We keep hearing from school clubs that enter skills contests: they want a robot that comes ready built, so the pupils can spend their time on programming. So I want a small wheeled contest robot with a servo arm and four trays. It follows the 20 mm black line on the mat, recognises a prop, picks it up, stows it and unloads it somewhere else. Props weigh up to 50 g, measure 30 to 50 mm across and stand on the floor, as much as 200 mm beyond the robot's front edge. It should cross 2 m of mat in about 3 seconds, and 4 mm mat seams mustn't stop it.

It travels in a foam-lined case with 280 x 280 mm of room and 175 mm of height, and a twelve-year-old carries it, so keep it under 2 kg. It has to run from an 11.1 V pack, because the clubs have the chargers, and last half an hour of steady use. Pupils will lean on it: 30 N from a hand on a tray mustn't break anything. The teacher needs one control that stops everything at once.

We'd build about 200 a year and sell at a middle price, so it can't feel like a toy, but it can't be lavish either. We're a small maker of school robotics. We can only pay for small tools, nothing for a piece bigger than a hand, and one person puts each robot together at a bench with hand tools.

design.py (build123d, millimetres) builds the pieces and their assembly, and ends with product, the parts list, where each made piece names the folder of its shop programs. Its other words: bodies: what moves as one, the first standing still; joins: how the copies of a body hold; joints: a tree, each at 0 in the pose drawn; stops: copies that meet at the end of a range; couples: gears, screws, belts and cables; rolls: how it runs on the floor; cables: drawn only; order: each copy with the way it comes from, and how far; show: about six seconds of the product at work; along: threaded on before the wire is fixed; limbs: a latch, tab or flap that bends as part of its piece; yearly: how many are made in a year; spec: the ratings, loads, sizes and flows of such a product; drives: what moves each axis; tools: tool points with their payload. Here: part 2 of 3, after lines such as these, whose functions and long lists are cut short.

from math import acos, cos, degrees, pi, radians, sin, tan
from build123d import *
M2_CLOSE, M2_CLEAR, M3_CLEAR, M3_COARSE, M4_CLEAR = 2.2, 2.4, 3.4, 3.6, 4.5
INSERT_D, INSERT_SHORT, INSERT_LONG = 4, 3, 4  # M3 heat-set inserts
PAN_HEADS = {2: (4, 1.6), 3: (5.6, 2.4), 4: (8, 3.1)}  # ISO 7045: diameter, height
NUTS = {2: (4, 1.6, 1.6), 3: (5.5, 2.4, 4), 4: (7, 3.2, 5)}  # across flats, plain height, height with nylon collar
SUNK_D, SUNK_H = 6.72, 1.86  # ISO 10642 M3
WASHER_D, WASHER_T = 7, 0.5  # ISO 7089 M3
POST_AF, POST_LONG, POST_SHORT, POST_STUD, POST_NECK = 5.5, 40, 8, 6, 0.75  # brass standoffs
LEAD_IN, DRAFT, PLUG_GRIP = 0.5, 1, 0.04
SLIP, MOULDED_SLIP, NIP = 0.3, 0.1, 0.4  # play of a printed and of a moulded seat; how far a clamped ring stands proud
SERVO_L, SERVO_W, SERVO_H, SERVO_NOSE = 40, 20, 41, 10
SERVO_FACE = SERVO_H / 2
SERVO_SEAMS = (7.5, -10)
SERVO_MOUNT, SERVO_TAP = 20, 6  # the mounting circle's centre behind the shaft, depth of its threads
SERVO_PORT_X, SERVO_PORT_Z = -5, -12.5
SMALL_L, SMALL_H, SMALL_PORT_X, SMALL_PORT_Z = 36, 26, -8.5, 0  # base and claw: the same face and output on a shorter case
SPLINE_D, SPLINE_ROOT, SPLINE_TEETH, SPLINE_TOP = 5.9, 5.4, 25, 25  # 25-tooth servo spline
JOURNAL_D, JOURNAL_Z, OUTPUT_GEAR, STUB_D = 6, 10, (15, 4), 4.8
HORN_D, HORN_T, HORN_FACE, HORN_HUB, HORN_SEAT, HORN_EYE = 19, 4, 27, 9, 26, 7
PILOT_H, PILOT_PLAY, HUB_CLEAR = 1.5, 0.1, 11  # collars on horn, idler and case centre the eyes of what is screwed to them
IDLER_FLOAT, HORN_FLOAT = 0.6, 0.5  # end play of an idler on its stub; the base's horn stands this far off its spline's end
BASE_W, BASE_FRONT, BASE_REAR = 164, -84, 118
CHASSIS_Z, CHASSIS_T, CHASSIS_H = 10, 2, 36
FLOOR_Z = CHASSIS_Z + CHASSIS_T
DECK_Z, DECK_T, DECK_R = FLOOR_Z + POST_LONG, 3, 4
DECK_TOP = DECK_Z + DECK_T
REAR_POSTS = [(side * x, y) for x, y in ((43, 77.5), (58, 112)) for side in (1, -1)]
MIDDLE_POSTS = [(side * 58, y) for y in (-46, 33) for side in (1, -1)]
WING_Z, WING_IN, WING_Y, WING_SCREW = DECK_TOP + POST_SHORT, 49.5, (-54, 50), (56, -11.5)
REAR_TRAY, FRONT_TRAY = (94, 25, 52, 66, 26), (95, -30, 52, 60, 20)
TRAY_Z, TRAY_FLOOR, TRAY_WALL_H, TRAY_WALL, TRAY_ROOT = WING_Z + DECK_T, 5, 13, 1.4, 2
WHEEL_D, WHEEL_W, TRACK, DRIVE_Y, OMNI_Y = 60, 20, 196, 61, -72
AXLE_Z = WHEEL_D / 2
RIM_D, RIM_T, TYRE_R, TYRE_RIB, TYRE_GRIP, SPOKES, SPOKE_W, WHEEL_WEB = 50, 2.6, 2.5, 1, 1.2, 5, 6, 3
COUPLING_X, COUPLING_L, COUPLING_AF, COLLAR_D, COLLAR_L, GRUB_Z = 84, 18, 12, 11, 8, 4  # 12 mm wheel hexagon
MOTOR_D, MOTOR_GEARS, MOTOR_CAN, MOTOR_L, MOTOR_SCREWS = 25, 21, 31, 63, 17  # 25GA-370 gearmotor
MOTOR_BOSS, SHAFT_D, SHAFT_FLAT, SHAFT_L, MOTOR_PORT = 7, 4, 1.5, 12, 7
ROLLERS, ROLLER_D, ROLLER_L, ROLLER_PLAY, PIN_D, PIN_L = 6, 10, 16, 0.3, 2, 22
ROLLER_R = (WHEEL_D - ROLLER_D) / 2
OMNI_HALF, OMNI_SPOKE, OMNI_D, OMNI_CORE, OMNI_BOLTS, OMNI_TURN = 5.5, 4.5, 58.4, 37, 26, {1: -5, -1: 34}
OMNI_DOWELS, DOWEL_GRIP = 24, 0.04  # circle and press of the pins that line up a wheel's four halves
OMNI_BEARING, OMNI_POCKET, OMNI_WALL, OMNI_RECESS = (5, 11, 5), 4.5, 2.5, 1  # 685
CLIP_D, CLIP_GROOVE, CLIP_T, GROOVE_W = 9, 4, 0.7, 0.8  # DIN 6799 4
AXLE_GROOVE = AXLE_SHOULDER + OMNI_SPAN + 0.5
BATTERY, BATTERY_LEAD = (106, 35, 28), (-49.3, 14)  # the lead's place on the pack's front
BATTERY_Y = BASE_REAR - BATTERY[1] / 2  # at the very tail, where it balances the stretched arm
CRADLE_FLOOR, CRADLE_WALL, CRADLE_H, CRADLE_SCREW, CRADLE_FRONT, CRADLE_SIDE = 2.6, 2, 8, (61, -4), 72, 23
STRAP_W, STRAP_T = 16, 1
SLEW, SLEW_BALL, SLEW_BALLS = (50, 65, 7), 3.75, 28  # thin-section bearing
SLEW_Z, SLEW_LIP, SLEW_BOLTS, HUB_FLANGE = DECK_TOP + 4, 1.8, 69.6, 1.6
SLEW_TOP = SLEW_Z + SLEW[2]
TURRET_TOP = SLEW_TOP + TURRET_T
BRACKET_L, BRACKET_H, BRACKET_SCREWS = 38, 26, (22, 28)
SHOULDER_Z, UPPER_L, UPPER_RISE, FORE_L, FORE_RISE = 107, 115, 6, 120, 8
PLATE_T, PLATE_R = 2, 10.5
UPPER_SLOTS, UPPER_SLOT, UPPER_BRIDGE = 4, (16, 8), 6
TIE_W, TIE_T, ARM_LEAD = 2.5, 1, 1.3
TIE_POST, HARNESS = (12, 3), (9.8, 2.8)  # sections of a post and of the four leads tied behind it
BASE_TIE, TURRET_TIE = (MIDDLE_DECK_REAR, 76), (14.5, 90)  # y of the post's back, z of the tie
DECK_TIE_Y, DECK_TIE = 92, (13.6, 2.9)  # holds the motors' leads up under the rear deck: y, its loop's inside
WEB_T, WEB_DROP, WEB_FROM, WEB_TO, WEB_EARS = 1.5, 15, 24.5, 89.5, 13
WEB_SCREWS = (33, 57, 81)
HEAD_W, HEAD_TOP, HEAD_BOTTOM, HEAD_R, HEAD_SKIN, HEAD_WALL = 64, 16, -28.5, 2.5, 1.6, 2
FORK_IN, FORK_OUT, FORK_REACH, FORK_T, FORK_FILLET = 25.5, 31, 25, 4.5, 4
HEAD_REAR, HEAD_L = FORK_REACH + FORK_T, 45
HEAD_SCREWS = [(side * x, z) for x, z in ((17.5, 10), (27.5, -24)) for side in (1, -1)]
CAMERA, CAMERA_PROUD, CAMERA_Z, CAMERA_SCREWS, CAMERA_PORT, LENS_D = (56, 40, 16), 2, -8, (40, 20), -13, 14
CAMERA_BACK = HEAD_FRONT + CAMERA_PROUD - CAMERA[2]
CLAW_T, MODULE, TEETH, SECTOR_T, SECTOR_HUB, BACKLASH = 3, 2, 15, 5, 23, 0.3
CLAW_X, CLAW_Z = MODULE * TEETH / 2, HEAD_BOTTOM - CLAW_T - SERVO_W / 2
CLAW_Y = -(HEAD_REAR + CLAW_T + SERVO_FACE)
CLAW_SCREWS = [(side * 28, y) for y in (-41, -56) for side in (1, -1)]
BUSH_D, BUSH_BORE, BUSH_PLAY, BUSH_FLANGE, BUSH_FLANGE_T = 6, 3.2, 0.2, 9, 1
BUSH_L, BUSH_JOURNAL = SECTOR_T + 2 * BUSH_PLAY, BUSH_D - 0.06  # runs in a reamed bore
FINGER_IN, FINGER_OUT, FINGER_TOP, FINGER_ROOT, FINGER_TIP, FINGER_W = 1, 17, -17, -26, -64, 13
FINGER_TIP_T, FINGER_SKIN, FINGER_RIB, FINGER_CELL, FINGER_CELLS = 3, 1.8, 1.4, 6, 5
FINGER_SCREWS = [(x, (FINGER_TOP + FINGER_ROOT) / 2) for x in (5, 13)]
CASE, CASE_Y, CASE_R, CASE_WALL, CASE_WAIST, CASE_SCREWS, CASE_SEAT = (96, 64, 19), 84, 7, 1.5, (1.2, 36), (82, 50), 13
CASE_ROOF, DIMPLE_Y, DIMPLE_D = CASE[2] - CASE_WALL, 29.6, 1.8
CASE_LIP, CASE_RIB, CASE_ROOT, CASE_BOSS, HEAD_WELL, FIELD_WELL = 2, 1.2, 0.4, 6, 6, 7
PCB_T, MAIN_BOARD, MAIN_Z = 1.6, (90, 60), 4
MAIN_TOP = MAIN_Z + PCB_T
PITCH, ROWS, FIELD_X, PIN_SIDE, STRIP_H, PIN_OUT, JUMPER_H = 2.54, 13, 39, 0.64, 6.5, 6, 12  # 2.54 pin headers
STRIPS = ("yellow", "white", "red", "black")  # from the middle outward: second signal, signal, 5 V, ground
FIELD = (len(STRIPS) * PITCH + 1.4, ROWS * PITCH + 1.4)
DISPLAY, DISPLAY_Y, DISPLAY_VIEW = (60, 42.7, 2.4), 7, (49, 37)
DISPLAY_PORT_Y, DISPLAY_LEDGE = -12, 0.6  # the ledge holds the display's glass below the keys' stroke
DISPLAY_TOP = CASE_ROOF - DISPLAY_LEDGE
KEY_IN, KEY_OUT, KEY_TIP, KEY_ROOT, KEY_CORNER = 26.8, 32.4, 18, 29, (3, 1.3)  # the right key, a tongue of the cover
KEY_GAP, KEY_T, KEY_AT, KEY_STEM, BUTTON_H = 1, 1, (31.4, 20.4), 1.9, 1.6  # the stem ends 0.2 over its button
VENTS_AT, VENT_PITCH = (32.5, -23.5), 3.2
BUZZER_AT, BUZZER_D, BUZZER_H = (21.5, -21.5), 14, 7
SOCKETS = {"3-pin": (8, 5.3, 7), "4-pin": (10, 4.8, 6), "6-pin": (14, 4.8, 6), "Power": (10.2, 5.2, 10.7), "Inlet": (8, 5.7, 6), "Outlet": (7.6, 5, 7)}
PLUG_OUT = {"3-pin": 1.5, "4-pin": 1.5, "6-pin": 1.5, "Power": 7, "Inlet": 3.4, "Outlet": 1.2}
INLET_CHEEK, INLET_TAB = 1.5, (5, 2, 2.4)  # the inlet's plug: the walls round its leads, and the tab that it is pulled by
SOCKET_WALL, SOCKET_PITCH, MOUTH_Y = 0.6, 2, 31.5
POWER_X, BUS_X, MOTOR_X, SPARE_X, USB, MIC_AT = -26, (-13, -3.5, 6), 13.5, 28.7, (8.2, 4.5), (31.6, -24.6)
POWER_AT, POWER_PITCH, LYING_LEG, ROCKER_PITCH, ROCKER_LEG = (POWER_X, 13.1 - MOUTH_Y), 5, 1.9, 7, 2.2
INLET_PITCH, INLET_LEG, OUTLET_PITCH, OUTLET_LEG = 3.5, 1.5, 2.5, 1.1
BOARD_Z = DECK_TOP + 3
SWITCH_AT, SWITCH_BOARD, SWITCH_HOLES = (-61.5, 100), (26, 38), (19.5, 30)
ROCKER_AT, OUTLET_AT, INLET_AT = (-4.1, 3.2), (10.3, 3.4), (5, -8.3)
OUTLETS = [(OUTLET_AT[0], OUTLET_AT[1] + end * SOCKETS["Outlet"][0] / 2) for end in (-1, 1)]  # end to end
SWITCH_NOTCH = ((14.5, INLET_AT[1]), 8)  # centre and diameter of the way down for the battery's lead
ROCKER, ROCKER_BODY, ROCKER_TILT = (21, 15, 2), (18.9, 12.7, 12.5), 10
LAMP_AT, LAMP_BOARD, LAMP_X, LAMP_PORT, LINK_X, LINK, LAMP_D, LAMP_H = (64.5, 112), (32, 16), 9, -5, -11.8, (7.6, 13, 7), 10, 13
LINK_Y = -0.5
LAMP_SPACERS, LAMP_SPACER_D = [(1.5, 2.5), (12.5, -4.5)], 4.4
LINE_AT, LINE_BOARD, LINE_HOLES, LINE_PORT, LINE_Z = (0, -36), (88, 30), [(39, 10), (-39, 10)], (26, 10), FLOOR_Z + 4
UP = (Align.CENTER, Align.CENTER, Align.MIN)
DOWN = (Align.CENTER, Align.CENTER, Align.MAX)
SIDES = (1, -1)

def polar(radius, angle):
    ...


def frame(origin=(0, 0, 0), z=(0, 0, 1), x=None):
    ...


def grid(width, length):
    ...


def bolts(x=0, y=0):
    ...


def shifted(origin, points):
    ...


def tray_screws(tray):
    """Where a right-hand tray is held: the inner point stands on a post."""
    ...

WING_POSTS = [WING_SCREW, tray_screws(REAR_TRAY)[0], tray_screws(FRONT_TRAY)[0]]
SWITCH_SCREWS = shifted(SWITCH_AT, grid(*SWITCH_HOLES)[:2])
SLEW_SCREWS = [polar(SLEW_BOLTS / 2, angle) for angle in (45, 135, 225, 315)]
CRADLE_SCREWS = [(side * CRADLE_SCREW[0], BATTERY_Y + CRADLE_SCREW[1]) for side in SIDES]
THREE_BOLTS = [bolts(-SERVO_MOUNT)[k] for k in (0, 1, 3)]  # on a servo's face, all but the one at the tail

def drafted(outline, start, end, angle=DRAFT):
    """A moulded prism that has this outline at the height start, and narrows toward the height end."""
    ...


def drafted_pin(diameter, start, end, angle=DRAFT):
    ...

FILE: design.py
def make_finger():
    """Two soft skins joined by ribs, so that the finger wraps round a prop"""
    back = lambda y: FINGER_OUT + (FINGER_IN + FINGER_TIP_T - FINGER_OUT) * (y - FINGER_ROOT) / (FINGER_TIP - FINGER_ROOT)
    with BuildPart() as finger:
        with BuildSketch() as outline:
            Polygon((FINGER_IN, FINGER_TOP), (FINGER_IN, FINGER_TIP), (back(FINGER_TIP), FINGER_TIP), (FINGER_OUT, FINGER_ROOT), (FINGER_OUT, FINGER_TOP), align=None)
            fillet(outline.vertices(), 1)
            with Locations(*FINGER_SCREWS):
                Circle(3.2 / 2, mode=Mode.SUBTRACT)
            with Locations((FINGER_IN + 0.4, FINGER_TIP + 13)), GridLocations(0, 4, 1, 6):
                Circle(1)  # grip ridges
        extrude(amount=FINGER_W / 2, both=True)
        with BuildSketch() as cells:
            for k in range(FINGER_CELLS):
                high = FINGER_ROOT - k * FINGER_CELL
                low = high - FINGER_CELL + FINGER_RIB
                Polygon((FINGER_IN + FINGER_SKIN, high), (FINGER_IN + FINGER_SKIN, low), (back(low) - FINGER_SKIN, low), (back(high) - FINGER_SKIN, high), align=None)
            fillet(cells.vertices(), 0.6)
        extrude(amount=FINGER_W / 2, both=True, mode=Mode.SUBTRACT)
    return finger.part


# ================================================================ Controller case and boards
def case_outline(inset=0):
    with BuildSketch() as outline:
        RectangleRounded(CASE[0] - 2 * inset, CASE[1] - 2 * inset, CASE_R - inset)
        with GridLocations(CASE[0] + 10 - 2 * CASE_WAIST[0], 0, 2, 1):
            RectangleRounded(10 + 2 * inset, CASE_WAIST[1] + 2 * inset, 3 + inset, mode=Mode.SUBTRACT)
    return outline.sketch


def make_controller_base():
    """A flat floor; its lip locates the cover, and its bosses carry the board"""
    lip, inset = CASE_WALL + CASE_LIP, CASE_WALL + 2 * MOULDED_SLIP
    with BuildPart() as base:
        add(drafted(case_outline(), CASE_WALL, 0))
        chamfer(base.faces().sort_by(Axis.Z)[0].edges(), 0.4)
        add(drafted(case_outline(inset), CASE_WALL, lip))
        add(drafted(case_outline(inset + CASE_RIB), lip, CASE_WALL), mode=Mode.SUBTRACT)
        with Locations(*grid(*CASE_SCREWS)):
            add(drafted_pin(CASE_BOSS, CASE_WALL, MAIN_Z))
            Cylinder(M3_CLEAR / 2, MAIN_Z, align=UP, mode=Mode.SUBTRACT)
        with Locations(*[(side * (FIELD_X - 7), 0) for side in SIDES], (0, MAIN_BOARD[1] / 2 - 11), (-1.5, 10 - MAIN_BOARD[1] / 2)):
            add(drafted_pin(CASE_WALL, CASE_WALL, MAIN_Z))  # props under the board where plugs are pushed in
        floor = base.faces().filter_by(Plane.XY).filter_by_position(Axis.Z, CASE_WALL - 0.1, CASE_WALL + 0.1).sort_by(SortBy.AREA)[-1]
        fillet(floor.edges(), CASE_ROOT)
    return base.part


def key_outline(gap=0):
    """Start and select: two tongues of the cover, or the openings that they lie in."""
    inner, outer, tip = KEY_IN - gap, KEY_OUT + gap, KEY_TIP - gap
    with BuildSketch() as outline:
        Polygon((inner, KEY_ROOT), (inner, tip), (outer - KEY_CORNER[0] + gap, tip), (outer, tip + KEY_CORNER[1]), (outer, KEY_ROOT), align=None)
        mirror(about=Plane.YZ)
    return outline.sketch


def cover_room():
    """The inside of the controller's cover, and the mouths for the plugs, which are open to its edge"""
    mouths = [(-1, POWER_X, POWER_X, SOCKETS["Power"]), (-1, BUS_X[0], BUS_X[-1], SOCKETS["3-pin"]),  # side, first and last socket, their size
              (1, -SPARE_X, -MOTOR_X, SOCKETS["6-pin"]), (1, 0, 0, USB), (1, MOTOR_X, SPARE_X, SOCKETS["6-pin"])]
    with BuildSketch() as well:  # the wall round a pin field runs into the case's side
        RectangleRounded(FIELD[0] + 2 * CASE_RIB + CASE_R, FIELD[1] + 2 * CASE_RIB, 2)
    with BuildPart() as room:
        add(drafted(case_outline(CASE_WALL), CASE_WALL, CASE_ROOF))
        with GridLocations(2 * FIELD_X + CASE_R, 0, 2, 1):
            add(drafted(well.sketch, CASE_ROOF, CASE_ROOF - FIELD_WELL), mode=Mode.SUBTRACT)
        with Locations(*grid(*CASE_SCREWS)):
            add(drafted_pin(HEAD_WELL + 2.2, CASE_ROOF, CASE_SEAT - CASE_WALL), mode=Mode.SUBTRACT)
            add(drafted_pin(CASE_BOSS + 0.2, CASE_SEAT - CASE_WALL, MAIN_TOP), mode=Mode.SUBTRACT)
            add(drafted_pin(M3_CLEAR + 0.2, MAIN_TOP, CASE_SEAT))
        with BuildSketch(Plane.XY.offset(CASE_ROOF)):  # ribs that locate the display
            with Locations((0, DISPLAY_Y - DISPLAY[1] / 2 - 0.2)):
                Rectangle(DISPLAY[0] / 3, CASE_RIB, align=(Align.CENTER, Align.MAX))
            with Locations((0, DISPLAY_Y + DISPLAY[1] / 2 + 0.2)), GridLocations(DISPLAY[0] / 2, 0, 2, 1):
                Rectangle(CASE_RIB, 3, align=(Align.CENTER, Align.MIN))
            with GridLocations(DISPLAY[0] + 0.4 + 3, DISPLAY[1] / 2, 2, 2):
                Rectangle(3, CASE_RIB)
        extrude(amount=-CASE_WALL - DISPLAY_LEDGE, mode=Mode.SUBTRACT)
        with BuildSketch(Plane.XY.offset(CASE_ROOF)):  # the ledge round the window, which the display is glued to
            with Locations((0, DISPLAY_Y)):
                RectangleRounded(DISPLAY_VIEW[0] + 2 * CASE_RIB, DISPLAY_VIEW[1] + 2 * CASE_RIB, 1 + CASE_RIB)
        extrude(amount=-DISPLAY_LEDGE, mode=Mode.SUBTRACT)
        with BuildSketch(Plane.XY.offset(CASE_ROOF)):  # the keys are thin enough to clear the display
            add(key_outline())
        extrude(amount=CASE_WALL - KEY_T, dir=(0, 0, 1))
        with Locations(*[(side * KEY_AT[0], KEY_AT[1]) for side in SIDES]):
            add(drafted_pin(KEY_STEM, CASE[2] - KEY_T, MAIN_TOP + BUTTON_H + 0.2), mode=Mode.SUBTRACT)
        for side, left, right, (width, height, *_) in mouths:
            with BuildSketch(Plane.XY.offset(CASE_WALL)):
                with Locations(((left + right) / 2, side * MOUTH_Y)):
                    Rectangle(right - left + width + 1.2, 4)
            extrude(amount=MAIN_TOP + height + 1 - CASE_WALL, taper=2 * DRAFT)
    return room.part


def make_controller_cover():
    """A drafted shell with sunk wells for the pin fields and the corner screws."""
    top = CASE[2]
    with BuildSketch() as field:
        RectangleRounded(*FIELD, 0.8)
    with BuildPart() as cover:
        add(drafted(case_outline(), CASE_WALL, top))
        chamfer(cover.faces().sort_by(Axis.Z)[-1].edges(), 0.6)
        add(cover_room(), mode=Mode.SUBTRACT)
        with GridLocations(2 * FIELD_X, 0, 2, 1):
            add(drafted(field.sketch, top, CASE_ROOF - FIELD_WELL), mode=Mode.SUBTRACT)
        with BuildSketch(mode=Mode.PRIVATE) as openings:
            with Locations((0, DISPLAY_Y)):
                RectangleRounded(*DISPLAY_VIEW, 1)
            with Locations(BUZZER_AT):
                Circle(BUZZER_D / 2 - 0.5)
            with Locations(VENTS_AT), GridLocations(0, VENT_PITCH, 1, 3):
                SlotOverall(5.5, 1.3)  # vents over the microphone; a pin reaches the reset button through the rear one
        for opening in openings.faces():
            add(drafted(opening, top, DISPLAY_TOP), mode=Mode.SUBTRACT)
        with BuildSketch(Plane.XY.offset(top)):
            add(key_outline(KEY_GAP))
            add(key_outline(), mode=Mode.SUBTRACT)
        extrude(amount=CASE_WALL, dir=(0, 0, -1), mode=Mode.SUBTRACT)
        with Locations(*grid(*CASE_SCREWS)):
            add(drafted_pin(HEAD_WELL + 0.2, top, CASE_SEAT), mode=Mode.SUBTRACT)
        with Locations(*[(x, y, top) for x, y in grid(CASE_SCREWS[0], 2 * DIMPLE_Y)]):
            Hole(DIMPLE_D / 2, 0.4)
    return cover.part


def bare_board(size, corner, holes, legs=(), notch=None):
    """legs: the large holes of parts that carry the battery's current, as (centre, pitch along x, pitch along y, diameter)."""
    with BuildPart() as board:
        with BuildSketch():
            RectangleRounded(*size, corner)
            if holes:
                with Locations(*holes):
                    Circle(3.2 / 2, mode=Mode.SUBTRACT)
            for (x, y), dx, dy, diameter in legs:
                with Locations((x - dx / 2, y - dy / 2), (x + dx / 2, y + dy / 2)):
                    Circle(diameter / 2, mode=Mode.SUBTRACT)
            if notch:
                with Locations(notch[0]):
                    Circle(notch[1] / 2, mode=Mode.SUBTRACT)
        extrude(amount=PCB_T)
    return board.part


def make_controller_board():
    return bare_board(MAIN_BOARD, 4, grid(*CASE_SCREWS), [(POWER_AT, POWER_PITCH, 0, LYING_LEG)])


def make_switch_board():
    legs = [(INLET_AT, 0, INLET_PITCH, INLET_LEG), *[(at, 0, OUTLET_PITCH, OUTLET_LEG) for at in OUTLETS], (ROCKER_AT, ROCKER_PITCH, 0, ROCKER_LEG)]
    return bare_board(SWITCH_BOARD, 2, grid(*SWITCH_HOLES), legs, SWITCH_NOTCH)


def make_lamp_board():
    return bare_board(LAMP_BOARD, 1, [])


def make_line_board():
    return bare_board(LINE_BOARD, 3, LINE_HOLES)


# ================================================================ Bought units
SERVO_PORTS = {"top": frame((SERVO_PORT_X, SERVO_W / 2, SERVO_PORT_Z), (0, 1, 0), (1, 0, 0)),
               "bottom": frame((SERVO_PORT_X, -SERVO_W / 2, SERVO_PORT_Z), (0, -1, 0), (1, 0, 0)),
               "end": frame((SERVO_NOSE, 0, SERVO_PORT_Z), (1, 0, 0), (0, 1, 0))}
SMALL_PORTS = {port: Pos(SMALL_PORT_X - SERVO_PORT_X, 0, SMALL_PORT_Z - SERVO_PORT_Z) * SERVO_PORTS[port] for port in ("top", "bottom")}
MOTOR_SOCKET = frame((0, MOTOR_PORT, -MOTOR_L), (0, 0, -1), (1, 0, 0))
CAMERA_SOCKET = frame((CAMERA_PORT, 0, 0), (0, 0, -1), (1, 0, 0))


def make_socket(kind):
    """A shrouded socket with a keyway; its mouth is z = 0."""
    length, width, depth = SOCKETS[kind]
    with BuildPart() as socket:
        Box(length, width, depth, align=DOWN)
        Box(length - 2 * SOCKET_WALL, width - 2 * SOCKET_WALL, depth - 1, align=DOWN, mode=Mode.SUBTRACT)
        with Locations((0, width / 2, 0)):
            Box(2, 2, depth - 2, align=DOWN, mode=Mode.SUBTRACT)
    return socket.part


def make_plug(kind):
    length, width, depth = SOCKETS[kind]
    with BuildPart() as plug:
        Box(length - 2 * SOCKET_WALL + PLUG_GRIP, width - 2 * SOCKET_WALL + PLUG_GRIP, depth - 1, align=DOWN)
        chamfer(plug.edges().group_by(Axis.Z)[0], 0.3)
        with Locations((0, width / 2 - SOCKET_WALL, 0)):
            Box(1.8, 1, depth - 2.5, align=DOWN)  # key
        Box(length, width, PLUG_OUT[kind], align=UP)
    return plug.part


def make_inlet_plug():
    """Its leads leave sideways, toward -y, between two cheeks."""
    length, width, _ = SOCKETS["Inlet"]
    with BuildPart() as plug:
        add(make_plug("Inlet"))
        with BuildSketch(Plane.XY.offset(PLUG_OUT["Inlet"])):
            with Locations((0, width / 2)):
                RectangleRounded(INLET_TAB[0], 2 * INLET_TAB[1], 1.5)
        extrude(amount=-INLET_TAB[2])
        with Locations((0, width / 2 - INLET_CHEEK, 0)):
            Box(length - 2 * INLET_CHEEK, width, PLUG_OUT["Inlet"], align=(Align.CENTER, Align.MAX, Align.MIN), mode=Mode.SUBTRACT)
    return plug.part


def spline_outline():
    with BuildSketch() as outline:
        Polygon(*[polar((SPLINE_ROOT if k % 2 else SPLINE_D) / 2, k * 180 / SPLINE_TEETH) for k in range(2 * SPLINE_TEETH)], align=None)
    return outline.sketch


def pilot(eye, bore):
    """A chamfered collar that centres an eye of this diameter."""
    with BuildPart() as collar:
        Cylinder((eye - PILOT_PLAY) / 2, PILOT_H, align=UP)
        chamfer(collar.edges().filter_by(GeomType.CIRCLE).sort_by(Axis.Z)[-1], 0.3)
        Cylinder(bore / 2, PILOT_H, align=UP, mode=Mode.SUBTRACT)
    return collar.part


def servo_case(length, height, seams, ports, faces):
    """faces: 1 for the horn's face, -1 for the idler's, if the servo has one."""
    middle = SERVO_NOSE - length / 2
    corners = shifted((middle, 0), grid(length - 4.4, SERVO_W - 4.4))
    with BuildPart() as case:
        with BuildSketch(Plane.XY.offset(SERVO_FACE)):
            with Locations((middle, 0)):
                RectangleRounded(length, SERVO_W, 1)
        extrude(amount=-height)
        chamfer(case.faces().filter_by(Plane.XY).edges(), LEAD_IN)
        for z in seams:  # gear cover, middle body, bottom cover
            with BuildSketch(Plane.XY.offset(z)):
                with Locations((middle, 0)):
                    Rectangle(length + 2, SERVO_W + 2)
                    RectangleRounded(length - 0.5, SERVO_W - 0.5, 1, mode=Mode.SUBTRACT)
            extrude(amount=0.4, mode=Mode.SUBTRACT)
        with BuildSketch(Plane.XY.offset(SERVO_FACE)):  # the four case screws lie in open corners
            with Locations(*shifted((middle, 0), grid(length, SERVO_W))):
                RectangleRounded(8.8, 8.8, 2)
        extrude(amount=-2.2, mode=Mode.SUBTRACT)
        with Locations(*[(x, y, SERVO_FACE - 2.2) for x, y in corners]):
            Cylinder(1.7, 1.5, align=UP)
        with Locations(*[Rot(90 - 90 * side, 0, 0) * Pos(0, 0, SERVO_FACE) for side in faces]):
            add(pilot(HUB_CLEAR, HORN_HUB + 0.4))
            with Locations(*(bolts(-SERVO_MOUNT) if -1 in faces else THREE_BOLTS)):
                Cylinder(2 / 2, SERVO_TAP, align=DOWN, mode=Mode.SUBTRACT)
        if -1 in faces:
            with Locations((0, 0, -HORN_SEAT)):
                Cylinder(STUB_D / 2, HORN_SEAT - SERVO_FACE, align=UP)
                Cylinder(3 / 2, 7, align=UP, mode=Mode.SUBTRACT)
        with Locations((0, 0, JOURNAL_Z)):
            Cylinder(JOURNAL_D / 2 + 0.03, SERVO_FACE - JOURNAL_Z, align=UP, mode=Mode.SUBTRACT)
        with Locations((0, 0, JOURNAL_Z + 4)):
            Cylinder(OUTPUT_GEAR[0] / 2 + 0.3, OUTPUT_GEAR[1] + 0.1, mode=Mode.SUBTRACT)
        with Locations(*ports.values()):
            Box(*SOCKETS["3-pin"], align=DOWN, mode=Mode.SUBTRACT)
    return case.part


def make_servo_case():
    return servo_case(SERVO_L, SERVO_H, SERVO_SEAMS, SERVO_PORTS, SIDES)


def make_small_servo_case():
    return servo_case(SMALL_L, SMALL_H, SERVO_SEAMS[:1], SMALL_PORTS, [1])


def make_servo_sockets(ports=SERVO_PORTS):
    socket = make_socket("3-pin")
    with BuildPart() as sockets:
        with Locations(*ports.values()):
            add(socket)
    return sockets.part


def make_servo_output():
    with BuildPart() as output:
        with Locations((0, 0, JOURNAL_Z)):
            Cylinder(JOURNAL_D / 2, SERVO_FACE + 0.3 - JOURNAL_Z, align=UP)
        with Locations((0, 0, JOURNAL_Z + 4)):
            Cylinder(OUTPUT_GEAR[0] / 2, OUTPUT_GEAR[1])  # the last gear, shut in under the cover
        with BuildSketch(Plane.XY.offset(SERVO_FACE)):
            add(spline_outline())
        extrude(amount=SPLINE_TOP - SERVO_FACE)
        with Locations((0, 0, SPLINE_TOP)):
            Hole(3 / 2, 6.5)
    return output.part


def servo_disc(seat):
    recess = PAN_HEADS[3][0] + SLIP
    with BuildPart() as disc:
        with BuildSketch(Plane.XZ) as section:
            Polygon((0, SERVO_FACE + 0.4), (HORN_HUB / 2, SERVO_FACE + 0.4), (HORN_HUB / 2, HORN_FACE - HORN_T), (HORN_D / 2, HORN_FACE - HORN_T),
                    (HORN_D / 2, HORN_FACE), (recess / 2, HORN_FACE), (recess / 2, seat), (0, seat), align=None)
            chamfer(section.vertices().group_by(Axis.X)[-1], 0.4)
        revolve(axis=Axis.Z)
        with Locations((0, 0, HORN_FACE)):
            add(pilot(HORN_EYE, recess))
            with Locations(*bolts()):
                Hole(2 / 2)
    return disc.part


def make_servo_horn():
    with BuildPart() as horn:
        add(servo_disc(HORN_SEAT))
        extrude(spline_outline(), amount=SPLINE_TOP, mode=Mode.SUBTRACT)
        Cylinder(3.2 / 2, HORN_FACE, align=UP, mode=Mode.SUBTRACT)
    return horn.part


def make_servo_idler():
    with BuildPart() as idler:
        add(servo_disc(HORN_SEAT - IDLER_FLOAT))
        Cylinder(STUB_D / 2 + 0.04, HORN_FACE, align=UP, mode=Mode.SUBTRACT)
    return idler.part


def make_gearmotor():
    """Its face is z = 0: gearbox, can, a narrow neck and the encoder's cap with its socket."""
    with BuildPart() as motor:
        Cylinder(MOTOR_D / 2, MOTOR_GEARS, align=DOWN)
        Cylinder(MOTOR_D / 2 - 0.3, MOTOR_GEARS + MOTOR_CAN, align=DOWN)
        Cylinder(4, MOTOR_L, align=DOWN)
        with Locations((0, 0, -MOTOR_L)):
            Cylinder(MOTOR_D / 2 - 0.3, MOTOR_L - MOTOR_GEARS - MOTOR_CAN - 2, align=UP)
        Cylinder(MOTOR_BOSS / 2, 2.5, align=UP)
        Cylinder(SHAFT_D / 2 + 0.02, 16, mode=Mode.SUBTRACT)
        with GridLocations(MOTOR_SCREWS, 0, 2, 1):
            Cylinder(3 / 2, 5, align=DOWN, mode=Mode.SUBTRACT)
        with Locations(MOTOR_SOCKET):
            Box(*SOCKETS["6-pin"], align=DOWN, mode=Mode.SUBTRACT)
            add(make_socket("6-pin"))
    return motor.part


def make_gearmotor_shaft():
    with BuildPart() as shaft:
        with Locations((0, 0, -8)):
            Cylinder(SHAFT_D / 2 - 0.01, SHAFT_L + 8, align=UP)
        chamfer(shaft.edges().filter_by(GeomType.CIRCLE).sort_by(Axis.Z)[-1], 0.3)
        with Locations((0, SHAFT_FLAT + 1, SHAFT_L)):
            Box(SHAFT_D, 2, 8, align=DOWN, mode=Mode.SUBTRACT)
    return shaft.part


def make_slew_ring(inner):
    bore, outside, width = SLEW
    balls = (bore + outside) / 4
    near, far = (bore / 2, balls - 0.3 * SLEW_BALL) if inner else (balls + 0.3 * SLEW_BALL, outside / 2)
    with BuildPart() as ring:
        with BuildSketch(Plane.XZ) as section:
            with Locations(((near + far) / 2, width / 2)):
                Rectangle(far - near, width)
            chamfer(section.vertices(), 0.3)
            with Locations((balls, width / 2)):
                Circle(SLEW_BALL / 2 + 0.03, mode=Mode.SUBTRACT)
        revolve(axis=Axis.Z)
    return ring.part


def make_slew_balls():
    balls, width = (SLEW[0] + SLEW[1]) / 4, SLEW[2]
    with BuildPart() as cage:
        with BuildSketch(Plane.XZ):
            with Locations((balls, width / 2 + 0.75)):
                Rectangle(1.3, 3)
        revolve(axis=Axis.Z)
        with Locations((0, 0, width / 2)), PolarLocations(balls, SLEW_BALLS):
            Sphere(SLEW_BALL / 2)
    return cage.part


def make_sleeve(bore, outside, length):
    with BuildPart() as sleeve:
        Cylinder(outside / 2, length, align=UP)
        Cylinder(bore / 2, length, align=UP, mode=Mode.SUBTRACT)
    return sleeve.part


def make_insert(length):
    with BuildPart() as insert:
        Cylinder(INSERT_D / 2, length, align=DOWN)
        Hole(3 / 2)
    return insert.part

def make_battery():
    with BuildPart() as battery:
        Box(*BATTERY, align=UP)
        fillet(battery.edges(), 2)
    return battery.part


def make_battery_strap():
    """Round the pack and the chassis's tail; it is closed behind"""
    height = CHASSIS_T + CRADLE_FLOOR + BATTERY[2]
    with BuildPart() as strap:
        with BuildSketch(Plane.YZ):
            with Locations((0, height / 2)):
                RectangleRounded(BATTERY[1] + 2 * STRAP_T, height + 2 * STRAP_T, 1.5 + STRAP_T)
                RectangleRounded(BATTERY[1], height, 1.5, mode=Mode.SUBTRACT)
        extrude(amount=STRAP_W / 2, both=True)
    return strap.part


def make_cable_tie(width, height):
    """Drawn tight round this section, with its head underneath"""
    with BuildPart() as tie:
        with BuildSketch(Plane.XZ):
            RectangleRounded(width + 2 * TIE_T, height + 2 * TIE_T, TIE_T)
            Rectangle(width, height, mode=Mode.SUBTRACT)
        extrude(amount=TIE_W / 2, both=True)
        with Locations((0, 0, -height / 2)):
            Box(4.4, 4.4, 3.6, align=DOWN)
    return tie.part


def make_vision_module():
    """Its back is z = 0."""
    width, height, depth = CAMERA
    with BuildPart() as module:
        with BuildSketch():
            RectangleRounded(width, height, 3)
        extrude(amount=depth)
        chamfer(module.faces().sort_by(Axis.Z)[-1].edges(), 0.8)
        with Locations((0, 0, depth)):
            CounterSinkHole(LENS_D / 2, LENS_D / 2 + 1.5, 4, 90)
            with GridLocations(width - 7, height - 7, 2, 2):
                Cylinder(1.8, 0.8, align=UP)  # its case screws
        with Locations(*grid(*CAMERA_SCREWS)):
            Cylinder(2 / 2, 5, align=UP, mode=Mode.SUBTRACT)
        with Locations(CAMERA_SOCKET):
            Box(*SOCKETS["4-pin"], align=DOWN, mode=Mode.SUBTRACT)
            add(make_socket("4-pin"))
    return module.part


def make_domed(diameter, height, crown):
    """A lamp's body or a lens."""
    with BuildPart() as body:
        Cylinder(diameter / 2, height, align=UP)
        fillet(body.edges().filter_by(GeomType.CIRCLE).sort_by(Axis.Z)[-1], crown)
    return body.part


def make_display():
    with BuildPart() as display:
        Box(*DISPLAY, align=DOWN)
    return display.part


def make_buzzer():
    with BuildPart() as buzzer:
        add(make_domed(BUZZER_D, BUZZER_H, 0.6))
        with Locations((0, 0, BUZZER_H)):
            Hole(1, 2)
    return buzzer.part


def make_pin_strip():
    """One column of a pin field: the plastic bar, along y."""
    with BuildPart() as strip:
        with BuildSketch():
            Rectangle(PITCH, ROWS * PITCH)
            with GridLocations(0, PITCH, 1, ROWS):
                Rectangle(PIN_SIDE, PIN_SIDE, mode=Mode.SUBTRACT)
        extrude(amount=STRIP_H)
    return strip.part


def make_strip_pins():
    with BuildPart() as pins:
        with GridLocations(0, PITCH, 1, ROWS):
            Box(PIN_SIDE, PIN_SIDE, STRIP_H + PIN_OUT, align=UP)
    return pins.part


def make_port_plug():
    """Goes across one row of a pin field."""
    with BuildPart() as plug:
        Box(len(STRIPS) * PITCH, PITCH - 0.1, JUMPER_H, align=UP)
        with GridLocations(PITCH, 0, len(STRIPS), 1):
            Box(PIN_SIDE - PLUG_GRIP, PIN_SIDE - PLUG_GRIP, PIN_OUT + 1, align=UP, mode=Mode.SUBTRACT)
    return plug.part


def make_link_socket():
    with BuildPart() as socket:
        Box(*LINK, align=UP)
        chamfer(socket.faces().sort_by(Axis.Z)[-1].edges(), 0.5)
        with Locations((0, 0, LINK[2])), GridLocations(0, 3.5, 1, 3):
            Box(4.5, 1.6, 5, align=DOWN, mode=Mode.SUBTRACT)
    return socket.part


def make_switch_housing():
    """z = 0 is the rocker's pivot, in the middle of the rim."""
    with BuildPart() as housing:
        Box(*ROCKER)
        fillet(housing.edges().filter_by(Axis.Z), 1)
        chamfer(housing.faces().sort_by(Axis.Z)[-1].edges(), 0.5)
        with Locations((0, 0, -ROCKER[2] / 2)):
            Box(*ROCKER_BODY, align=DOWN)
        Box(ROCKER_BODY[0] - 2, ROCKER_BODY[1] - 1.4, 9.6, mode=Mode.SUBTRACT)
        Cylinder(0.65, ROCKER_BODY[1] - 0.5, rotation=(90, 0, 0), mode=Mode.SUBTRACT)
    return housing.part


def make_switch_rocker():
    r = ROCKER_BODY[0] / 2 - 1.2
    end = 1.3 + r * tan(radians(ROCKER_TILT))
    with BuildPart() as rocker:
        with BuildSketch(Plane.XZ):
            Circle(r)
            Polygon((0, 1.3), (-r, end), (-r, -3.4), (r, -3.4), (r, end), align=None, mode=Mode.INTERSECT)
        extrude(amount=ROCKER_BODY[1] / 2 - 0.85, both=True)
        Cylinder(0.6, ROCKER_BODY[1] - 0.6, rotation=(90, 0, 0))
    return rocker.part


def make_pan_screw(d, length):
    head, high = PAN_HEADS[d]
    with BuildPart() as screw:
        with BuildSketch(Plane.XZ):
            with BuildLine():
                Polyline((0.3 * head, high), (0, high), (0, -length), (0.38 * d, -length), (d / 2, 0.12 * d - length), (d / 2, 0), (head / 2, 0), (head / 2, 0.4 * high))
                TangentArc((head / 2, 0.4 * high), (0.3 * head, high), tangent=(0, 1))
            make_face()
        revolve(axis=Axis.Z)
        with Locations((0, 0, high)), PolarLocations(0, 2, 0, 180):
            Box(0.55 * head, 0.22 * d, 0.6 * high, align=DOWN, mode=Mode.SUBTRACT)
    return screw.part


def make_sunk_screw(length):
    with BuildPart() as screw:
        with BuildSketch(Plane.XZ):
            Polygon((0, 0), (0, -length), (1.2, -length), (1.5, 0.3 - length), (1.5, -SUNK_H), (SUNK_D / 2, 0), align=None)
        revolve(axis=Axis.Z)
        with BuildSketch():
            RegularPolygon(1, 6, major_radius=False)
        extrude(amount=-1.3, mode=Mode.SUBTRACT)
    return screw.part


def make_set_screw():
    with BuildPart() as screw:
        Cylinder(3 / 2, 4, align=DOWN)
        chamfer(screw.edges().filter_by(GeomType.CIRCLE).sort_by(Axis.Z)[0], 0.36)
        with BuildSketch():
            RegularPolygon(0.75, 6, major_radius=False)
        extrude(amount=-1.5, mode=Mode.SUBTRACT)
    return screw.part


def hexagon(across, length, rotation=0):
    with BuildPart() as bar:
        Cylinder(0.59 * across, length, align=UP)
        chamfer(bar.edges().filter_by(GeomType.CIRCLE), 0.08 * across)
        with BuildSketch():
            RegularPolygon(across / 2, 6, major_radius=False, rotation=rotation)
        extrude(amount=length, mode=Mode.INTERSECT)
    return bar.part


def make_nut(d, locking=False):
    across, plain, collar = NUTS[d]
    with BuildPart() as nut:
        add(hexagon(across, plain))
        if locking:
            add(make_domed(0.95 * across, collar, 0.5))
        Cylinder(d / 2, collar, align=UP, mode=Mode.SUBTRACT)
    return nut.part


def make_standoff(length, stud=0):
    with BuildPart() as standoff:
        add(hexagon(POST_AF, length, 30))
        with Locations((0, 0, length)):
            Hole(3 / 2, POST_STUD if stud else POST_SHORT)
        if stud:
            Cylinder(3 / 2 - 0.325, POST_NECK, align=DOWN)
            with Locations((0, 0, -POST_NECK)):
                Cylinder(3 / 2, stud - POST_NECK, align=DOWN)
            chamfer(standoff.edges().group_by(Axis.Z)[0], 0.3)
        elif length > POST_SHORT:
            Cylinder(3 / 2, POST_SHORT, align=UP, mode=Mode.SUBTRACT)
    return standoff.part


def make_roller_pin():
    with BuildPart() as pin:
        Cylinder(PIN_D / 2, PIN_L, align=UP)
        chamfer(pin.edges().filter_by(GeomType.CIRCLE), 0.2)
    return pin.part


def make_axle_clip():
    with BuildPart() as clip:
        add(make_sleeve(CLIP_GROOVE, CLIP_D, CLIP_T))
        with BuildSketch():
            Polygon((0, -1.65), (1.2, -1.65), (CLIP_D / 2, -2.2), (CLIP_D / 2, 2.2), (1.2, 1.65), (0, 1.65), align=None)
        extrude(amount=CLIP_T, mode=Mode.SUBTRACT)
    return clip.part


# ================================================================ Places, in the order of assembly
PLACES, BODIES, JOINS, JOINTS = {}, {"base": []}, [], []
FLIP = Rot(180, 0, 0)
LEFT, RIGHT, AHEAD, BEHIND, ABOVE, BELOW = (-1, 0, 0), (1, 0, 0), (0, -1, 0), (0, 1, 0), (0, 0, 1), (0, 0, -1)


def point(place):
    return [round(v, 3) for v in place.position]


def heading(place, local=ABOVE):
    return [round(v, 4) for v in (place * Pos(*local)).position - place.position]


def copies(piece, body, places):
    """Places more copies of a piece on a body, and gives their names."""
    known = PLACES.setdefault(piece, [])
    names = [f"{piece}-{len(known) + k + 1}" for k in range(len(places))]
    known += places
    BODIES.setdefault(body, []).extend(names)
    return names


def step(names, way=ABOVE, travel=40):
    return {"put": names, "from": list(way), "travel": travel}


def fit(piece, body, places, travel=30, way=ABOVE, into=None, join="press"):
    """A step that brings copies in along their own z; into: the copy that they are joined to."""
    names = copies(piece, body, places)
    JOINS.extend([name, into, join] for name in names if into)
    return step(names, heading(places[0], way), travel)


def first(fitted):
    return fitted["put"][0]


def spots(place, points, z=0, turn=Location()):
    return [place * Pos(x, y, z) * turn for x, y in points]


def aside(name, steps, way=ABOVE, travel=80):
    """Steps that build a group on the bench, and the one that brings it in."""
    return [{"group": name, "steps": steps}, step(["@" + name], way, travel)]


def servo(kind, body, driven, case, output, way):
    names = copies(f"{kind} case", body, [case]) + copies(f"{kind} sockets", body, [case]) + copies(f"{kind} output", driven, [output])
    return step(names, way, 50)


def horn(body, output):
    return [fit("Servo horn", body, [output], 10), fit("Screw M3x6", body, [output * Pos(0, 0, HORN_SEAT)], 10)]


def idler(body, case_body, output, lift=0):
    return [fit("Servo idler", body, [output * FLIP * Pos(0, 0, lift)], 10), fit("Screw M3x6", case_body, [output * FLIP * Pos(0, 0, HORN_SEAT)], 10)]


def plug(kind, body, mouth, socket):
    return fit(f"{kind} plug", body, [mouth], SOCKETS[kind][2] + 2, into=socket)


def board_socket(kind, mouth, board):
    """A socket soldered to its board, and the lead's plug in it."""
    socket = fit(f"{kind} socket", "base", [mouth], into=board, join="solder")
    return step(socket["put"], ABOVE, 15), plug(kind, "base", mouth, first(socket))


def tie(piece, body, places, to):
    names = copies(piece, body, places)
    JOINS.extend([name, to, "tie"] for name in names)
    return {"put": names, "in_place": "tied"}


def hinge(name, on, moves, place, **more):
    JOINTS.append({"name": name, "type": "hinge", "on": on, "moves": moves, "at": point(place), "axis": heading(place), **more})


WORLD = Location()
UPPER_ARM = Pos(0, 0, SHOULDER_Z) * Rot(UPPER_RISE, 0, 0)
FOREARM = Pos((UPPER_ARM * Pos(0, UPPER_L, 0)).position) * Rot(-FORE_RISE, 0, 0)
HEAD = Pos((FOREARM * Pos(0, -FORE_L, 0)).position)
BASE_SERVO = frame((0, 0, DECK_Z - SERVO_FACE), ABOVE, AHEAD)
SHOULDER_SERVO = frame((0, 0, SHOULDER_Z), LEFT, ABOVE)
SHOULDER_HORN = UPPER_ARM * frame((0, 0, 0), LEFT, BEHIND)
ELBOW_HORN = SHOULDER_HORN * Pos(UPPER_L, 0, 0)
ELBOW_SERVO = FOREARM * frame((0, 0, 0), LEFT, AHEAD)
WRIST_SERVO = ELBOW_SERVO * Pos(FORE_L, 0, 0)
WRIST_HORN = HEAD * frame((0, 0, 0), LEFT, AHEAD) * Rot(0, 0, 45)
CLAW_SERVO = HEAD * frame((CLAW_X, CLAW_Y, CLAW_Z), AHEAD, RIGHT)
CONTROLLER = Pos(0, CASE_Y, DECK_TOP)

# Screws without a locknut, and the set screws, have a nylon locking patch, which isn't drawn

# ---- Chassis, motors, battery cradle and line board
order = [fit("Chassis", "base", [Pos(0, 0, CHASSIS_Z)])]
WHEEL_NAMES, MOTOR_MOUTHS, omni_rollers = {1: "right", -1: "left"}, {}, {}
for side, name in WHEEL_NAMES.items():
    wheel, omni = f"{name} wheel", f"{name} omni wheel"
    outward = lambda x, y: frame((side * x, y, AXLE_Z), (side, 0, 0), (0, side, 0))
    face, coupling, rim = outward(BASE_W / 2 - CHASSIS_T, DRIVE_Y), outward(COUPLING_X, DRIVE_Y), outward(TRACK / 2, DRIVE_Y)
    motor = copies("Gearmotor", "base", [face]) + copies("Gearmotor shaft", wheel, [face])
    MOTOR_MOUTHS[side] = face * MOTOR_SOCKET
    hinge(wheel, "base", wheel, frame(point(rim), RIGHT))
    order += [{"put": motor, "path": [[-side * 14, 0, 0], [0, 0, 40]]},
              fit("Screw M3x6", "base", spots(face, grid(MOTOR_SCREWS, 0)[:2], CHASSIS_T), 10),
              plug("6-pin", "base", MOTOR_MOUTHS[side], motor[0]),
              fit("Wheel coupling", wheel, [coupling], 12),
              fit("Set screw", wheel, [coupling * frame((0, SHAFT_FLAT + 4, GRUB_Z), BEHIND)], 8)]
    hub = fit("Wheel hub", wheel, [rim * Pos(0, 0, WHEEL_W / 2) * FLIP])
    order += [*aside(wheel, [hub, fit("Tyre", wheel, [rim], into=first(hub), join="snap")], heading(rim), 25),
              fit("Screw M4x8", wheel, [coupling * Pos(0, 0, COUPLING_L + WHEEL_WEB)], 12)]

    seat, centre = outward(BASE_W / 2, OMNI_Y), outward(TRACK / 2, OMNI_Y) * Rot(0, 0, OMNI_TURN[side] + 90)
    hinge(omni, "base", omni, frame(point(centre), RIGHT))
    steps, omni_rollers[side] = [], []
    for row in (centre * Pos(0, 0, -OMNI_HALF) * Rot(0, 0, 90), centre * Pos(0, 0, OMNI_HALF)):
        steps.append(fit("Omni half", omni, [row * FLIP], way=BELOW))
        for k in range(ROLLERS):
            roller, at = f"{name} roller {len(omni_rollers[side]) + 1}", row * Rot(0, 0, k * 360 / ROLLERS) * frame((ROLLER_R, 0, 0), BEHIND, RIGHT)
            barrel, pin = fit("Omni roller", roller, [at]), fit("Roller pin", omni, [at * Pos(0, 0, -PIN_L / 2)])
            steps += aside(roller, [barrel, pin], heading(row), 20)
            omni_rollers[side].append(first(barrel))
            hinge(roller, omni, roller, at)
        steps.append(fit("Omni half", omni, [row]))
    studs = [centre * Rot(0, 0, a) * Pos(OMNI_BOLTS / 2, 0, 0) for a in (0, 90, 180, 270)]
    seats = [[stud * end * Pos(0, 0, 2 * OMNI_HALF - OMNI_RECESS) for stud in studs] for end in (WORLD, FLIP)]
    dowels = fit("Roller pin", omni, [centre * Rot(0, 0, a) * Pos(OMNI_DOWELS / 2, 0, -PIN_L / 2) for a in (45, 225)])
    JOINS += [[dowel, f"Omni half-{len(PLACES['Omni half']) - k}", "press"] for dowel in dowels["put"] for k in range(4)]
    steps += [dowels, fit("Screw M3x25", omni, seats[0]), fit("Locknut M3", omni, seats[1], 8)]
    for end, half in ((centre * FLIP, -4), (centre, -1)):  # pressed in over the ribs; the axle's shoulder and clip shut them in their seats
        at = end * Pos(0, 0, 2 * OMNI_HALF - OMNI_POCKET)
        rings = copies("Omni bearing outer ring", omni, [at]) + copies("Omni bearing inner ring", "base", [at])
        JOINS.append([rings[0], f"Omni half-{len(PLACES['Omni half']) + 1 + half}", "press"])
        steps.append(step(rings, heading(at), 10))
    axle = fit("Omni axle", "base", [seat], 12)
    order += [axle, fit("Locknut M4", "base", [seat * Pos(0, 0, -CHASSIS_T) * FLIP], 10), *aside(omni, steps, heading(seat), 30),
              fit("Axle clip", "base", [seat * Pos(0, 0, AXLE_GROOVE + 0.05) * Rot(0, 0, -90)], 8, LEFT, first(axle), "snap")]

LINE = Pos(*LINE_AT, LINE_Z)
LINE_MOUTH = LINE * Pos(*LINE_PORT, PCB_T + SOCKETS["4-pin"][2])
order += [fit("Battery cradle", "base", [Pos(0, BATTERY_Y, FLOOR_Z)]),
          fit("Screw M3x10", "base", spots(WORLD, CRADLE_SCREWS, CHASSIS_Z, FLIP)), fit("Locknut M3", "base", spots(WORLD, CRADLE_SCREWS, FLOOR_Z + CRADLE_FLOOR), 8),
          fit("Line shroud", "base", [LINE]), fit("Line board", "base", [LINE]),
          *board_socket("4-pin", LINE_MOUTH, "Line board-1"),
          fit("Screw M3x12", "base", spots(WORLD, shifted(LINE_AT, LINE_HOLES), CHASSIS_Z, FLIP)), fit("Locknut M3", "base", spots(LINE, LINE_HOLES, PCB_T), 8)]

# ---- Rear deck with lamp board and controller; the switch board follows with the battery
SWITCH, LAMP, MAIN = Pos(*SWITCH_AT, BOARD_Z), Pos(*LAMP_AT, BOARD_Z), CONTROLLER * Pos(0, 0, MAIN_TOP)
upright = lambda board, at, kind: board * Pos(*at, PCB_T + SOCKETS[kind][2]) * Rot(0, 0, 90)
lying = lambda x, side, kind: MAIN * frame((x, side * MOUTH_Y, SOCKETS[kind][1] / 2), (0, side, 0), (-side, 0, 0))
OUTLET_MOUTHS, INLET, LAMP_MOUTH = [upright(SWITCH, at, "Outlet") for at in OUTLETS], upright(SWITCH, INLET_AT, "Inlet"), upright(LAMP, (LAMP_PORT, 0), "3-pin")
POWER_MOUTH, BUS_MOUTHS = lying(POWER_X, -1, "Power"), [lying(x, -1, "3-pin") for x in BUS_X]
DRIVER_MOUTHS = {side: lying(side * MOTOR_X, 1, "6-pin") for side in SIDES}
PIVOT = SWITCH * Pos(*ROCKER_AT, PCB_T + ROCKER_BODY[2] + ROCKER[2] / 2)
strip_x = lambda side, k: side * (FIELD_X + (k - (len(STRIPS) - 1) / 2) * PITCH)
PORTS = {name: MAIN * Pos(side * FIELD_X, end * (ROWS - 1) / 2 * PITCH, STRIP_H) for name, side, end in (("camera", -1, -1), ("line", 1, -1), ("lamp", 1, 1))}

switch_sockets, switch_plugs = zip(board_socket("Inlet", INLET, "Switch board-1"), *[board_socket("Outlet", mouth, "Switch board-1") for mouth in OUTLET_MOUTHS])
switch_steps = [fit("Switch board", "base", [SWITCH]),
                step(copies("Switch housing", "base", [PIVOT]) + copies("Switch rocker", "rocker", [PIVOT * Rot(0, -ROCKER_TILT, 0)])),
                *switch_sockets]
JOINS.append(["Switch housing-1", "Switch board-1", "solder"])
hinge("power switch", "base", "rocker", PIVOT * Rot(-90, 0, 0), range=[0, 2 * ROCKER_TILT], holds_by=["Switch housing-1", "Switch rocker-1"])
lamp_steps = [fit("Lamp board", "base", [LAMP]),
              fit("Lamp board spacer", "base", spots(LAMP, LAMP_SPACERS, 0, FLIP), into="Lamp board-1", join="solder"),
              fit("Lamp", "base", [LAMP * Pos(LAMP_X, 0, PCB_T)], into="Lamp board-1", join="solder"),
              fit("Link socket", "base", [LAMP * Pos(LINK_X, LINK_Y, PCB_T)], into="Lamp board-1", join="solder"),
              *board_socket("3-pin", LAMP_MOUTH, "Lamp board-1")]
main_steps, main_plugs, field_pins = [fit("Controller board", "base", [CONTROLLER * Pos(0, 0, MAIN_Z)])], [], {}
for side in SIDES:
    for k, colour in enumerate(STRIPS):
        at = [MAIN * Pos(strip_x(side, k), 0, 0)]
        bar, pins = copies(f"Pin strip {colour}", "base", at), copies("Strip pins", "base", at)
        JOINS.append([pins[0], "Controller board-1", "solder"])
        main_steps.append(step(bar + pins))
        field_pins[side] = pins[0]
for kind, mouth in (("Power", POWER_MOUTH), *[("3-pin", m) for m in BUS_MOUTHS], *[("6-pin", m) for m in DRIVER_MOUTHS.values()]):
    socket, its_plug = board_socket(kind, mouth, "Controller board-1")
    main_steps.append(socket)
    main_plugs.append(its_plug)
main_steps.append(fit("Buzzer", "base", [MAIN * Pos(*BUZZER_AT, 0)], into="Controller board-1", join="solder"))
# The cover stands on edge beside the board while the display's folded lead is latched in its socket.
cover_steps = [fit("Controller cover", "base", [CONTROLLER]),
               fit("Display", "base", [CONTROLLER * Pos(0, DISPLAY_Y, DISPLAY_TOP)], way=BELOW, into="Controller cover-1", join="glue")]
order += aside("rear deck", [
    fit("Rear deck", "base", [Pos(0, 0, DECK_Z)]),
    fit("Short insert", "base", spots(CONTROLLER, grid(*CASE_SCREWS)) + spots(WORLD, SWITCH_SCREWS, BOARD_Z), into="Rear deck-1"),
    fit("Long standoff", "base", spots(WORLD, REAR_POSTS, FLOOR_Z), way=BELOW),
    fit("Sunk screw M3x8", "base", spots(WORLD, REAR_POSTS, DECK_TOP)),
    tie("Deck tie", "base", [Pos(0, DECK_TIE_Y, DECK_TOP - TIE_T - 0.2 - DECK_TIE[1] / 2)], "Rear deck-1"),
    *aside("lamp board", lamp_steps), fit("Screw M2x5", "base", spots(WORLD, shifted(LAMP_AT, LAMP_SPACERS), DECK_Z, FLIP)),
    fit("Controller base", "base", [CONTROLLER]), *aside("controller board", main_steps), *aside("controller cover", cover_steps),
    fit("Screw M3x16", "base", spots(CONTROLLER, grid(*CASE_SCREWS), CASE_SEAT)), *main_plugs,
    *[fit("Port plug", "base", [at], into=field_pins[1 if at.position.X > 0 else -1]) for at in PORTS.values()]])
order.append(fit("Screw M3x8", "base", spots(WORLD, REAR_POSTS, CHASSIS_Z, FLIP)))

# ---- Middle deck with base servo, turret and trays
base_servo = servo("Small servo", "base", "turret", BASE_SERVO, BASE_SERVO, BELOW)
slew = [copies(f"Turret bearing {part}", body, [Pos(0, 0, SLEW_Z)])[0] for part, body in (("outer ring", "base"), ("balls", "base"), ("inner ring", "turret"))]
deck_steps = [fit("Middle deck", "base", [Pos(0, 0, DECK_Z)]), base_servo,
              fit("Screw M2x8", "base", spots(BASE_SERVO, THREE_BOLTS, SERVO_FACE + DECK_T)),
              *[plug("3-pin", "base", BASE_SERVO * port, base_servo["put"][1]) for port in SMALL_PORTS.values()],
              *aside("turret hub", [fit("Turret hub", "turret", [Pos(0, 0, SLEW_Z)]),
                                    fit("Long insert", "turret", spots(WORLD, grid(*BRACKET_SCREWS), SLEW_TOP - NIP), into="Turret hub-1"), step(slew),
                                    fit("Servo horn", "turret", [BASE_SERVO * Pos(0, 0, HORN_FLOAT)], 10, BELOW),  # no centre screw: it slides on the spline
                                    fit("Screw M2x10", "turret", spots(WORLD, bolts(), SLEW_TOP - NIP))]),
              fit("Bearing clamp", "base", [Pos(0, 0, SLEW_TOP)]),
              fit("Screw M2x20", "base", spots(WORLD, SLEW_SCREWS, SLEW_TOP + PLATE_T)), fit("Nut M2", "base", spots(WORLD, SLEW_SCREWS, DECK_Z, FLIP), 8),
              fit("Long standoff", "base", spots(WORLD, MIDDLE_POSTS, FLOOR_Z), way=BELOW),
              fit("Screw M3x8", "base", spots(WORLD, MIDDLE_POSTS, DECK_TOP))]
for side, name in WHEEL_NAMES.items():
    handed = lambda points: [(side * x, y) for x, y in points]
    steps = [fit("Side deck", "base", [Pos(0, 0, WING_Z) if side > 0 else Pos(0, 0, TRAY_Z) * Rot(0, 180, 0)])]
    for piece, tray in ((f"{name.title()} rear tray", REAR_TRAY), ("Front tray", FRONT_TRAY)):
        inner, outer = handed(tray_screws(tray))
        dish = fit(piece, "base", [Rot(0, 0, 90 - side * (90 - tray[1])) * Pos(tray[0], 0, TRAY_Z)])
        steps += [*aside(first(dish), [dish, fit("Short insert", "base", spots(WORLD, (inner, outer), TRAY_Z, FLIP), into=first(dish))]),
                  fit("Stud standoff", "base", spots(WORLD, [inner], WING_Z, FLIP)), fit("Screw M3x6", "base", spots(WORLD, [outer], WING_Z, FLIP))]
    steps += [fit("Short standoff", "base", spots(WORLD, handed([WING_SCREW]), DECK_TOP), way=BELOW), fit("Screw M3x6", "base", spots(WORLD, handed([WING_SCREW]), TRAY_Z))]
    deck_steps += [*aside(f"{name} trays", steps), fit("Screw M3x6", "base", spots(WORLD, handed(WING_POSTS), DECK_Z, FLIP))]
order += [*aside("middle deck", deck_steps), fit("Screw M3x8", "base", spots(WORLD, MIDDLE_POSTS, CHASSIS_Z, FLIP))]

# ---- Shoulder, forearm and upper arm
FACES = (WORLD, FLIP)  # a servo's horn side and idler side
shoulder_servo = servo("Shoulder servo", "turret", "upper arm", SHOULDER_SERVO, SHOULDER_HORN, ABOVE)
order += [fit("Turret", "turret", [Pos(0, 0, SLEW_TOP)]), fit("Shoulder bracket", "turret", [Pos(0, 0, TURRET_TOP)]),
          fit("Screw M3x12", "turret", spots(WORLD, grid(*BRACKET_SCREWS), TURRET_TOP + PLATE_T)), shoulder_servo,
          *[fit("Screw M2x6", "turret", spots(SHOULDER_SERVO * face, THREE_BOLTS, SERVO_FACE + SLIP / 2 + PLATE_T), 10) for face in FACES],
          plug("3-pin", "turret", SHOULDER_SERVO * SERVO_PORTS["top"], shoulder_servo["put"][1]),
          *horn("upper arm", SHOULDER_HORN), *idler("upper arm", "turret", SHOULDER_HORN)]
elbow_servo = servo("Servo", "forearm", "upper arm", ELBOW_SERVO, ELBOW_HORN, RIGHT)
wrist_servo = servo("Servo", "forearm", "head", WRIST_SERVO, WRIST_HORN, RIGHT)
plate_screws = bolts(-SERVO_MOUNT) + bolts(FORE_L - SERVO_MOUNT)
forearm_steps = [fit("Forearm plate", "forearm", [ELBOW_SERVO * Pos(0, 0, SERVO_FACE)]), elbow_servo, wrist_servo,
                 fit("Forearm web", "forearm", [FOREARM * Pos(0, 0, -WEB_DROP) * Rot(0, 0, 180)]),
                 fit("Forearm plate", "forearm", [ELBOW_SERVO * Pos(0, 0, -SERVO_FACE - PLATE_T)], way=BELOW)]
for face in FACES:
    forearm_steps += [fit("Screw M2x6", "forearm", spots(ELBOW_SERVO * face, plate_screws, SERVO_FACE + PLATE_T), 10),
                      fit("Screw M2x4", "forearm", spots(ELBOW_SERVO * face, [(x, 0) for x in WEB_SCREWS], SERVO_FACE + PLATE_T), 10)]
for unit, case, output, body, ports, lift in ((elbow_servo, ELBOW_SERVO, ELBOW_HORN, "upper arm", ("top", "bottom"), 0), (wrist_servo, WRIST_SERVO, WRIST_HORN, "head", ("top",), SLIP)):
    forearm_steps += [*[plug("3-pin", "forearm", case * SERVO_PORTS[port], unit["put"][1]) for port in ports], *horn(body, output), *idler(body, "forearm", output, lift)]
arm_plate = lambda face: fit("Upper arm plate", "upper arm", [SHOULDER_HORN * face * Pos(0, 0, HORN_FACE)], 10)
horn_screws = lambda face, x: fit("Screw M2x6", "upper arm", spots(SHOULDER_HORN * face, bolts(x), HORN_FACE + PLATE_T), 10)
order += [arm_plate(WORLD), horn_screws(WORLD, 0), *aside("forearm", forearm_steps, RIGHT, 70), horn_screws(WORLD, UPPER_L),
          arm_plate(FLIP), horn_screws(FLIP, 0), horn_screws(FLIP, UPPER_L)]

# ---- Head and claw
VISION = HEAD * frame((0, -CAMERA_BACK, CAMERA_Z), AHEAD, RIGHT)
rearward = lambda y, points: [HEAD * frame((x, -y, z), BEHIND, RIGHT) for x, z in points]
DRIVEN, IDLE = CLAW_SERVO * Pos(0, 0, HORN_FACE), CLAW_SERVO * Pos(-2 * CLAW_X, 0, HORN_FACE)
claw_servo = servo("Small servo", "head", "right finger", CLAW_SERVO, CLAW_SERVO, BELOW)
BUSH = IDLE * Pos(0, 0, -BUSH_PLAY)


def finger(piece, body, place, side):
    holes = [(side * x, y) for x, y in FINGER_SCREWS]
    return aside(body, [fit(piece, body, [place]), fit("Finger", body, [place * Pos(0, 0, -FINGER_W / 2) * Rot(0, 90 - 90 * side, 0)], way=(0, 0, -side)),
                        fit("Screw M3x25", body, spots(place, holes, SECTOR_T)), fit("Washer M3", body, spots(place, holes, -FINGER_W, FLIP), 8),
                        fit("Locknut M3", body, spots(place, holes, -FINGER_W - WASHER_T, FLIP), 8)], AHEAD, 35)


head_steps = [fit("Head housing", "head", [HEAD]),
              fit("Long insert", "head", rearward(HEAD_REAR, HEAD_SCREWS), 10, into="Head housing-1"),
              fit("Long insert", "head", spots(HEAD, CLAW_SCREWS, HEAD_BOTTOM, FLIP), 10, into="Head housing-1"),
              step(copies("Vision module", "head", [VISION]) + copies("Vision lens", "head", [VISION * Pos(0, 0, CAMERA[2] - 4)]), AHEAD),
              fit("Screw M2x6", "head", spots(VISION, grid(*CAMERA_SCREWS), -HEAD_WALL, FLIP)),
              plug("4-pin", "head", VISION * CAMERA_SOCKET, "Vision module-1"),
              fit("Wrist fork", "head", [HEAD], way=BEHIND), fit("Screw M3x8", "head", rearward(FORK_REACH, HEAD_SCREWS), 12),
              fit("Claw frame", "head", [HEAD], way=BELOW), fit("Long insert", "head", [BUSH], 10, into="Claw frame-1"),
              fit("Screw M3x8", "head", spots(HEAD, CLAW_SCREWS, HEAD_BOTTOM - CLAW_T, FLIP)),
              *aside("claw servo", [claw_servo, plug("3-pin", "head", CLAW_SERVO * SMALL_PORTS["top"], claw_servo["put"][1])], BELOW, 50),
              fit("Screw M2x8", "head", spots(CLAW_SERVO, THREE_BOLTS, SERVO_FACE + CLAW_T), 10), *horn("right finger", CLAW_SERVO),
              *finger("Driven sector", "right finger", DRIVEN, 1), fit("Screw M2x8", "right finger", spots(DRIVEN, bolts(), SECTOR_T), 15),
              *finger("Idle sector", "left finger", IDLE, -1), fit("Finger bush", "head", [BUSH], 12),
              fit("Screw M3x12", "head", [BUSH * Pos(0, 0, BUSH_L + BUSH_FLANGE_T)], 15)]
order += [*aside("head", head_steps, AHEAD, 60), *[fit("Screw M2x8", "head", spots(WRIST_HORN * face, bolts(), FORK_OUT), 12) for face in FACES]]

# ---- Ties, and the battery, which slides in from behind; its plug comes up through the deck before the switch board covers that way
TIES = [UPPER_L / 2 + k * (UPPER_SLOT[0] + UPPER_BRIDGE) for k in (0, 1)]  # on the bridges between the slots
PACK = Pos(0, BATTERY_Y, FLOOR_Z + CRADLE_FLOOR)
round_post = lambda y, z: frame((0, y + (HARNESS[1] - TIE_POST[1]) / 2, z), AHEAD, RIGHT)

order += [tie("Cable tie", "upper arm", [UPPER_ARM * Pos((ARM_LEAD - PLATE_T) / 2 - HORN_FACE, y, 0) for y in TIES], "Upper arm plate-1"),
          tie("Post tie", "base", [round_post(*BASE_TIE)], "Middle deck-1"), tie("Post tie", "turret", [round_post(*TURRET_TIE)], "Turret hub-1"),
          fit("Battery", "base", [PACK], 45, BEHIND), tie("Battery strap", "base", [Pos(0, BATTERY_Y, CHASSIS_Z)], "Battery-1"),
          *aside("switch board", switch_steps), fit("Screw M3x5", "base", spots(WORLD, SWITCH_SCREWS, BOARD_Z + PCB_T)), *switch_plugs]
JOINS.append(["Battery strap-1", "Chassis-1", "tie"])

# Leaning over the back, the controller keeps the grip ahead of the drive axle: farther out the robot sits down on its tail.
CLAW_RANGE = [-14, 41]  # from the tips touching to 116 between them
hinge("base turn", "base", "turret", BASE_SERVO, range=[-120, 120], after={"shoulder": 30, "elbow": 42})  # the claw is lifted over the trays first
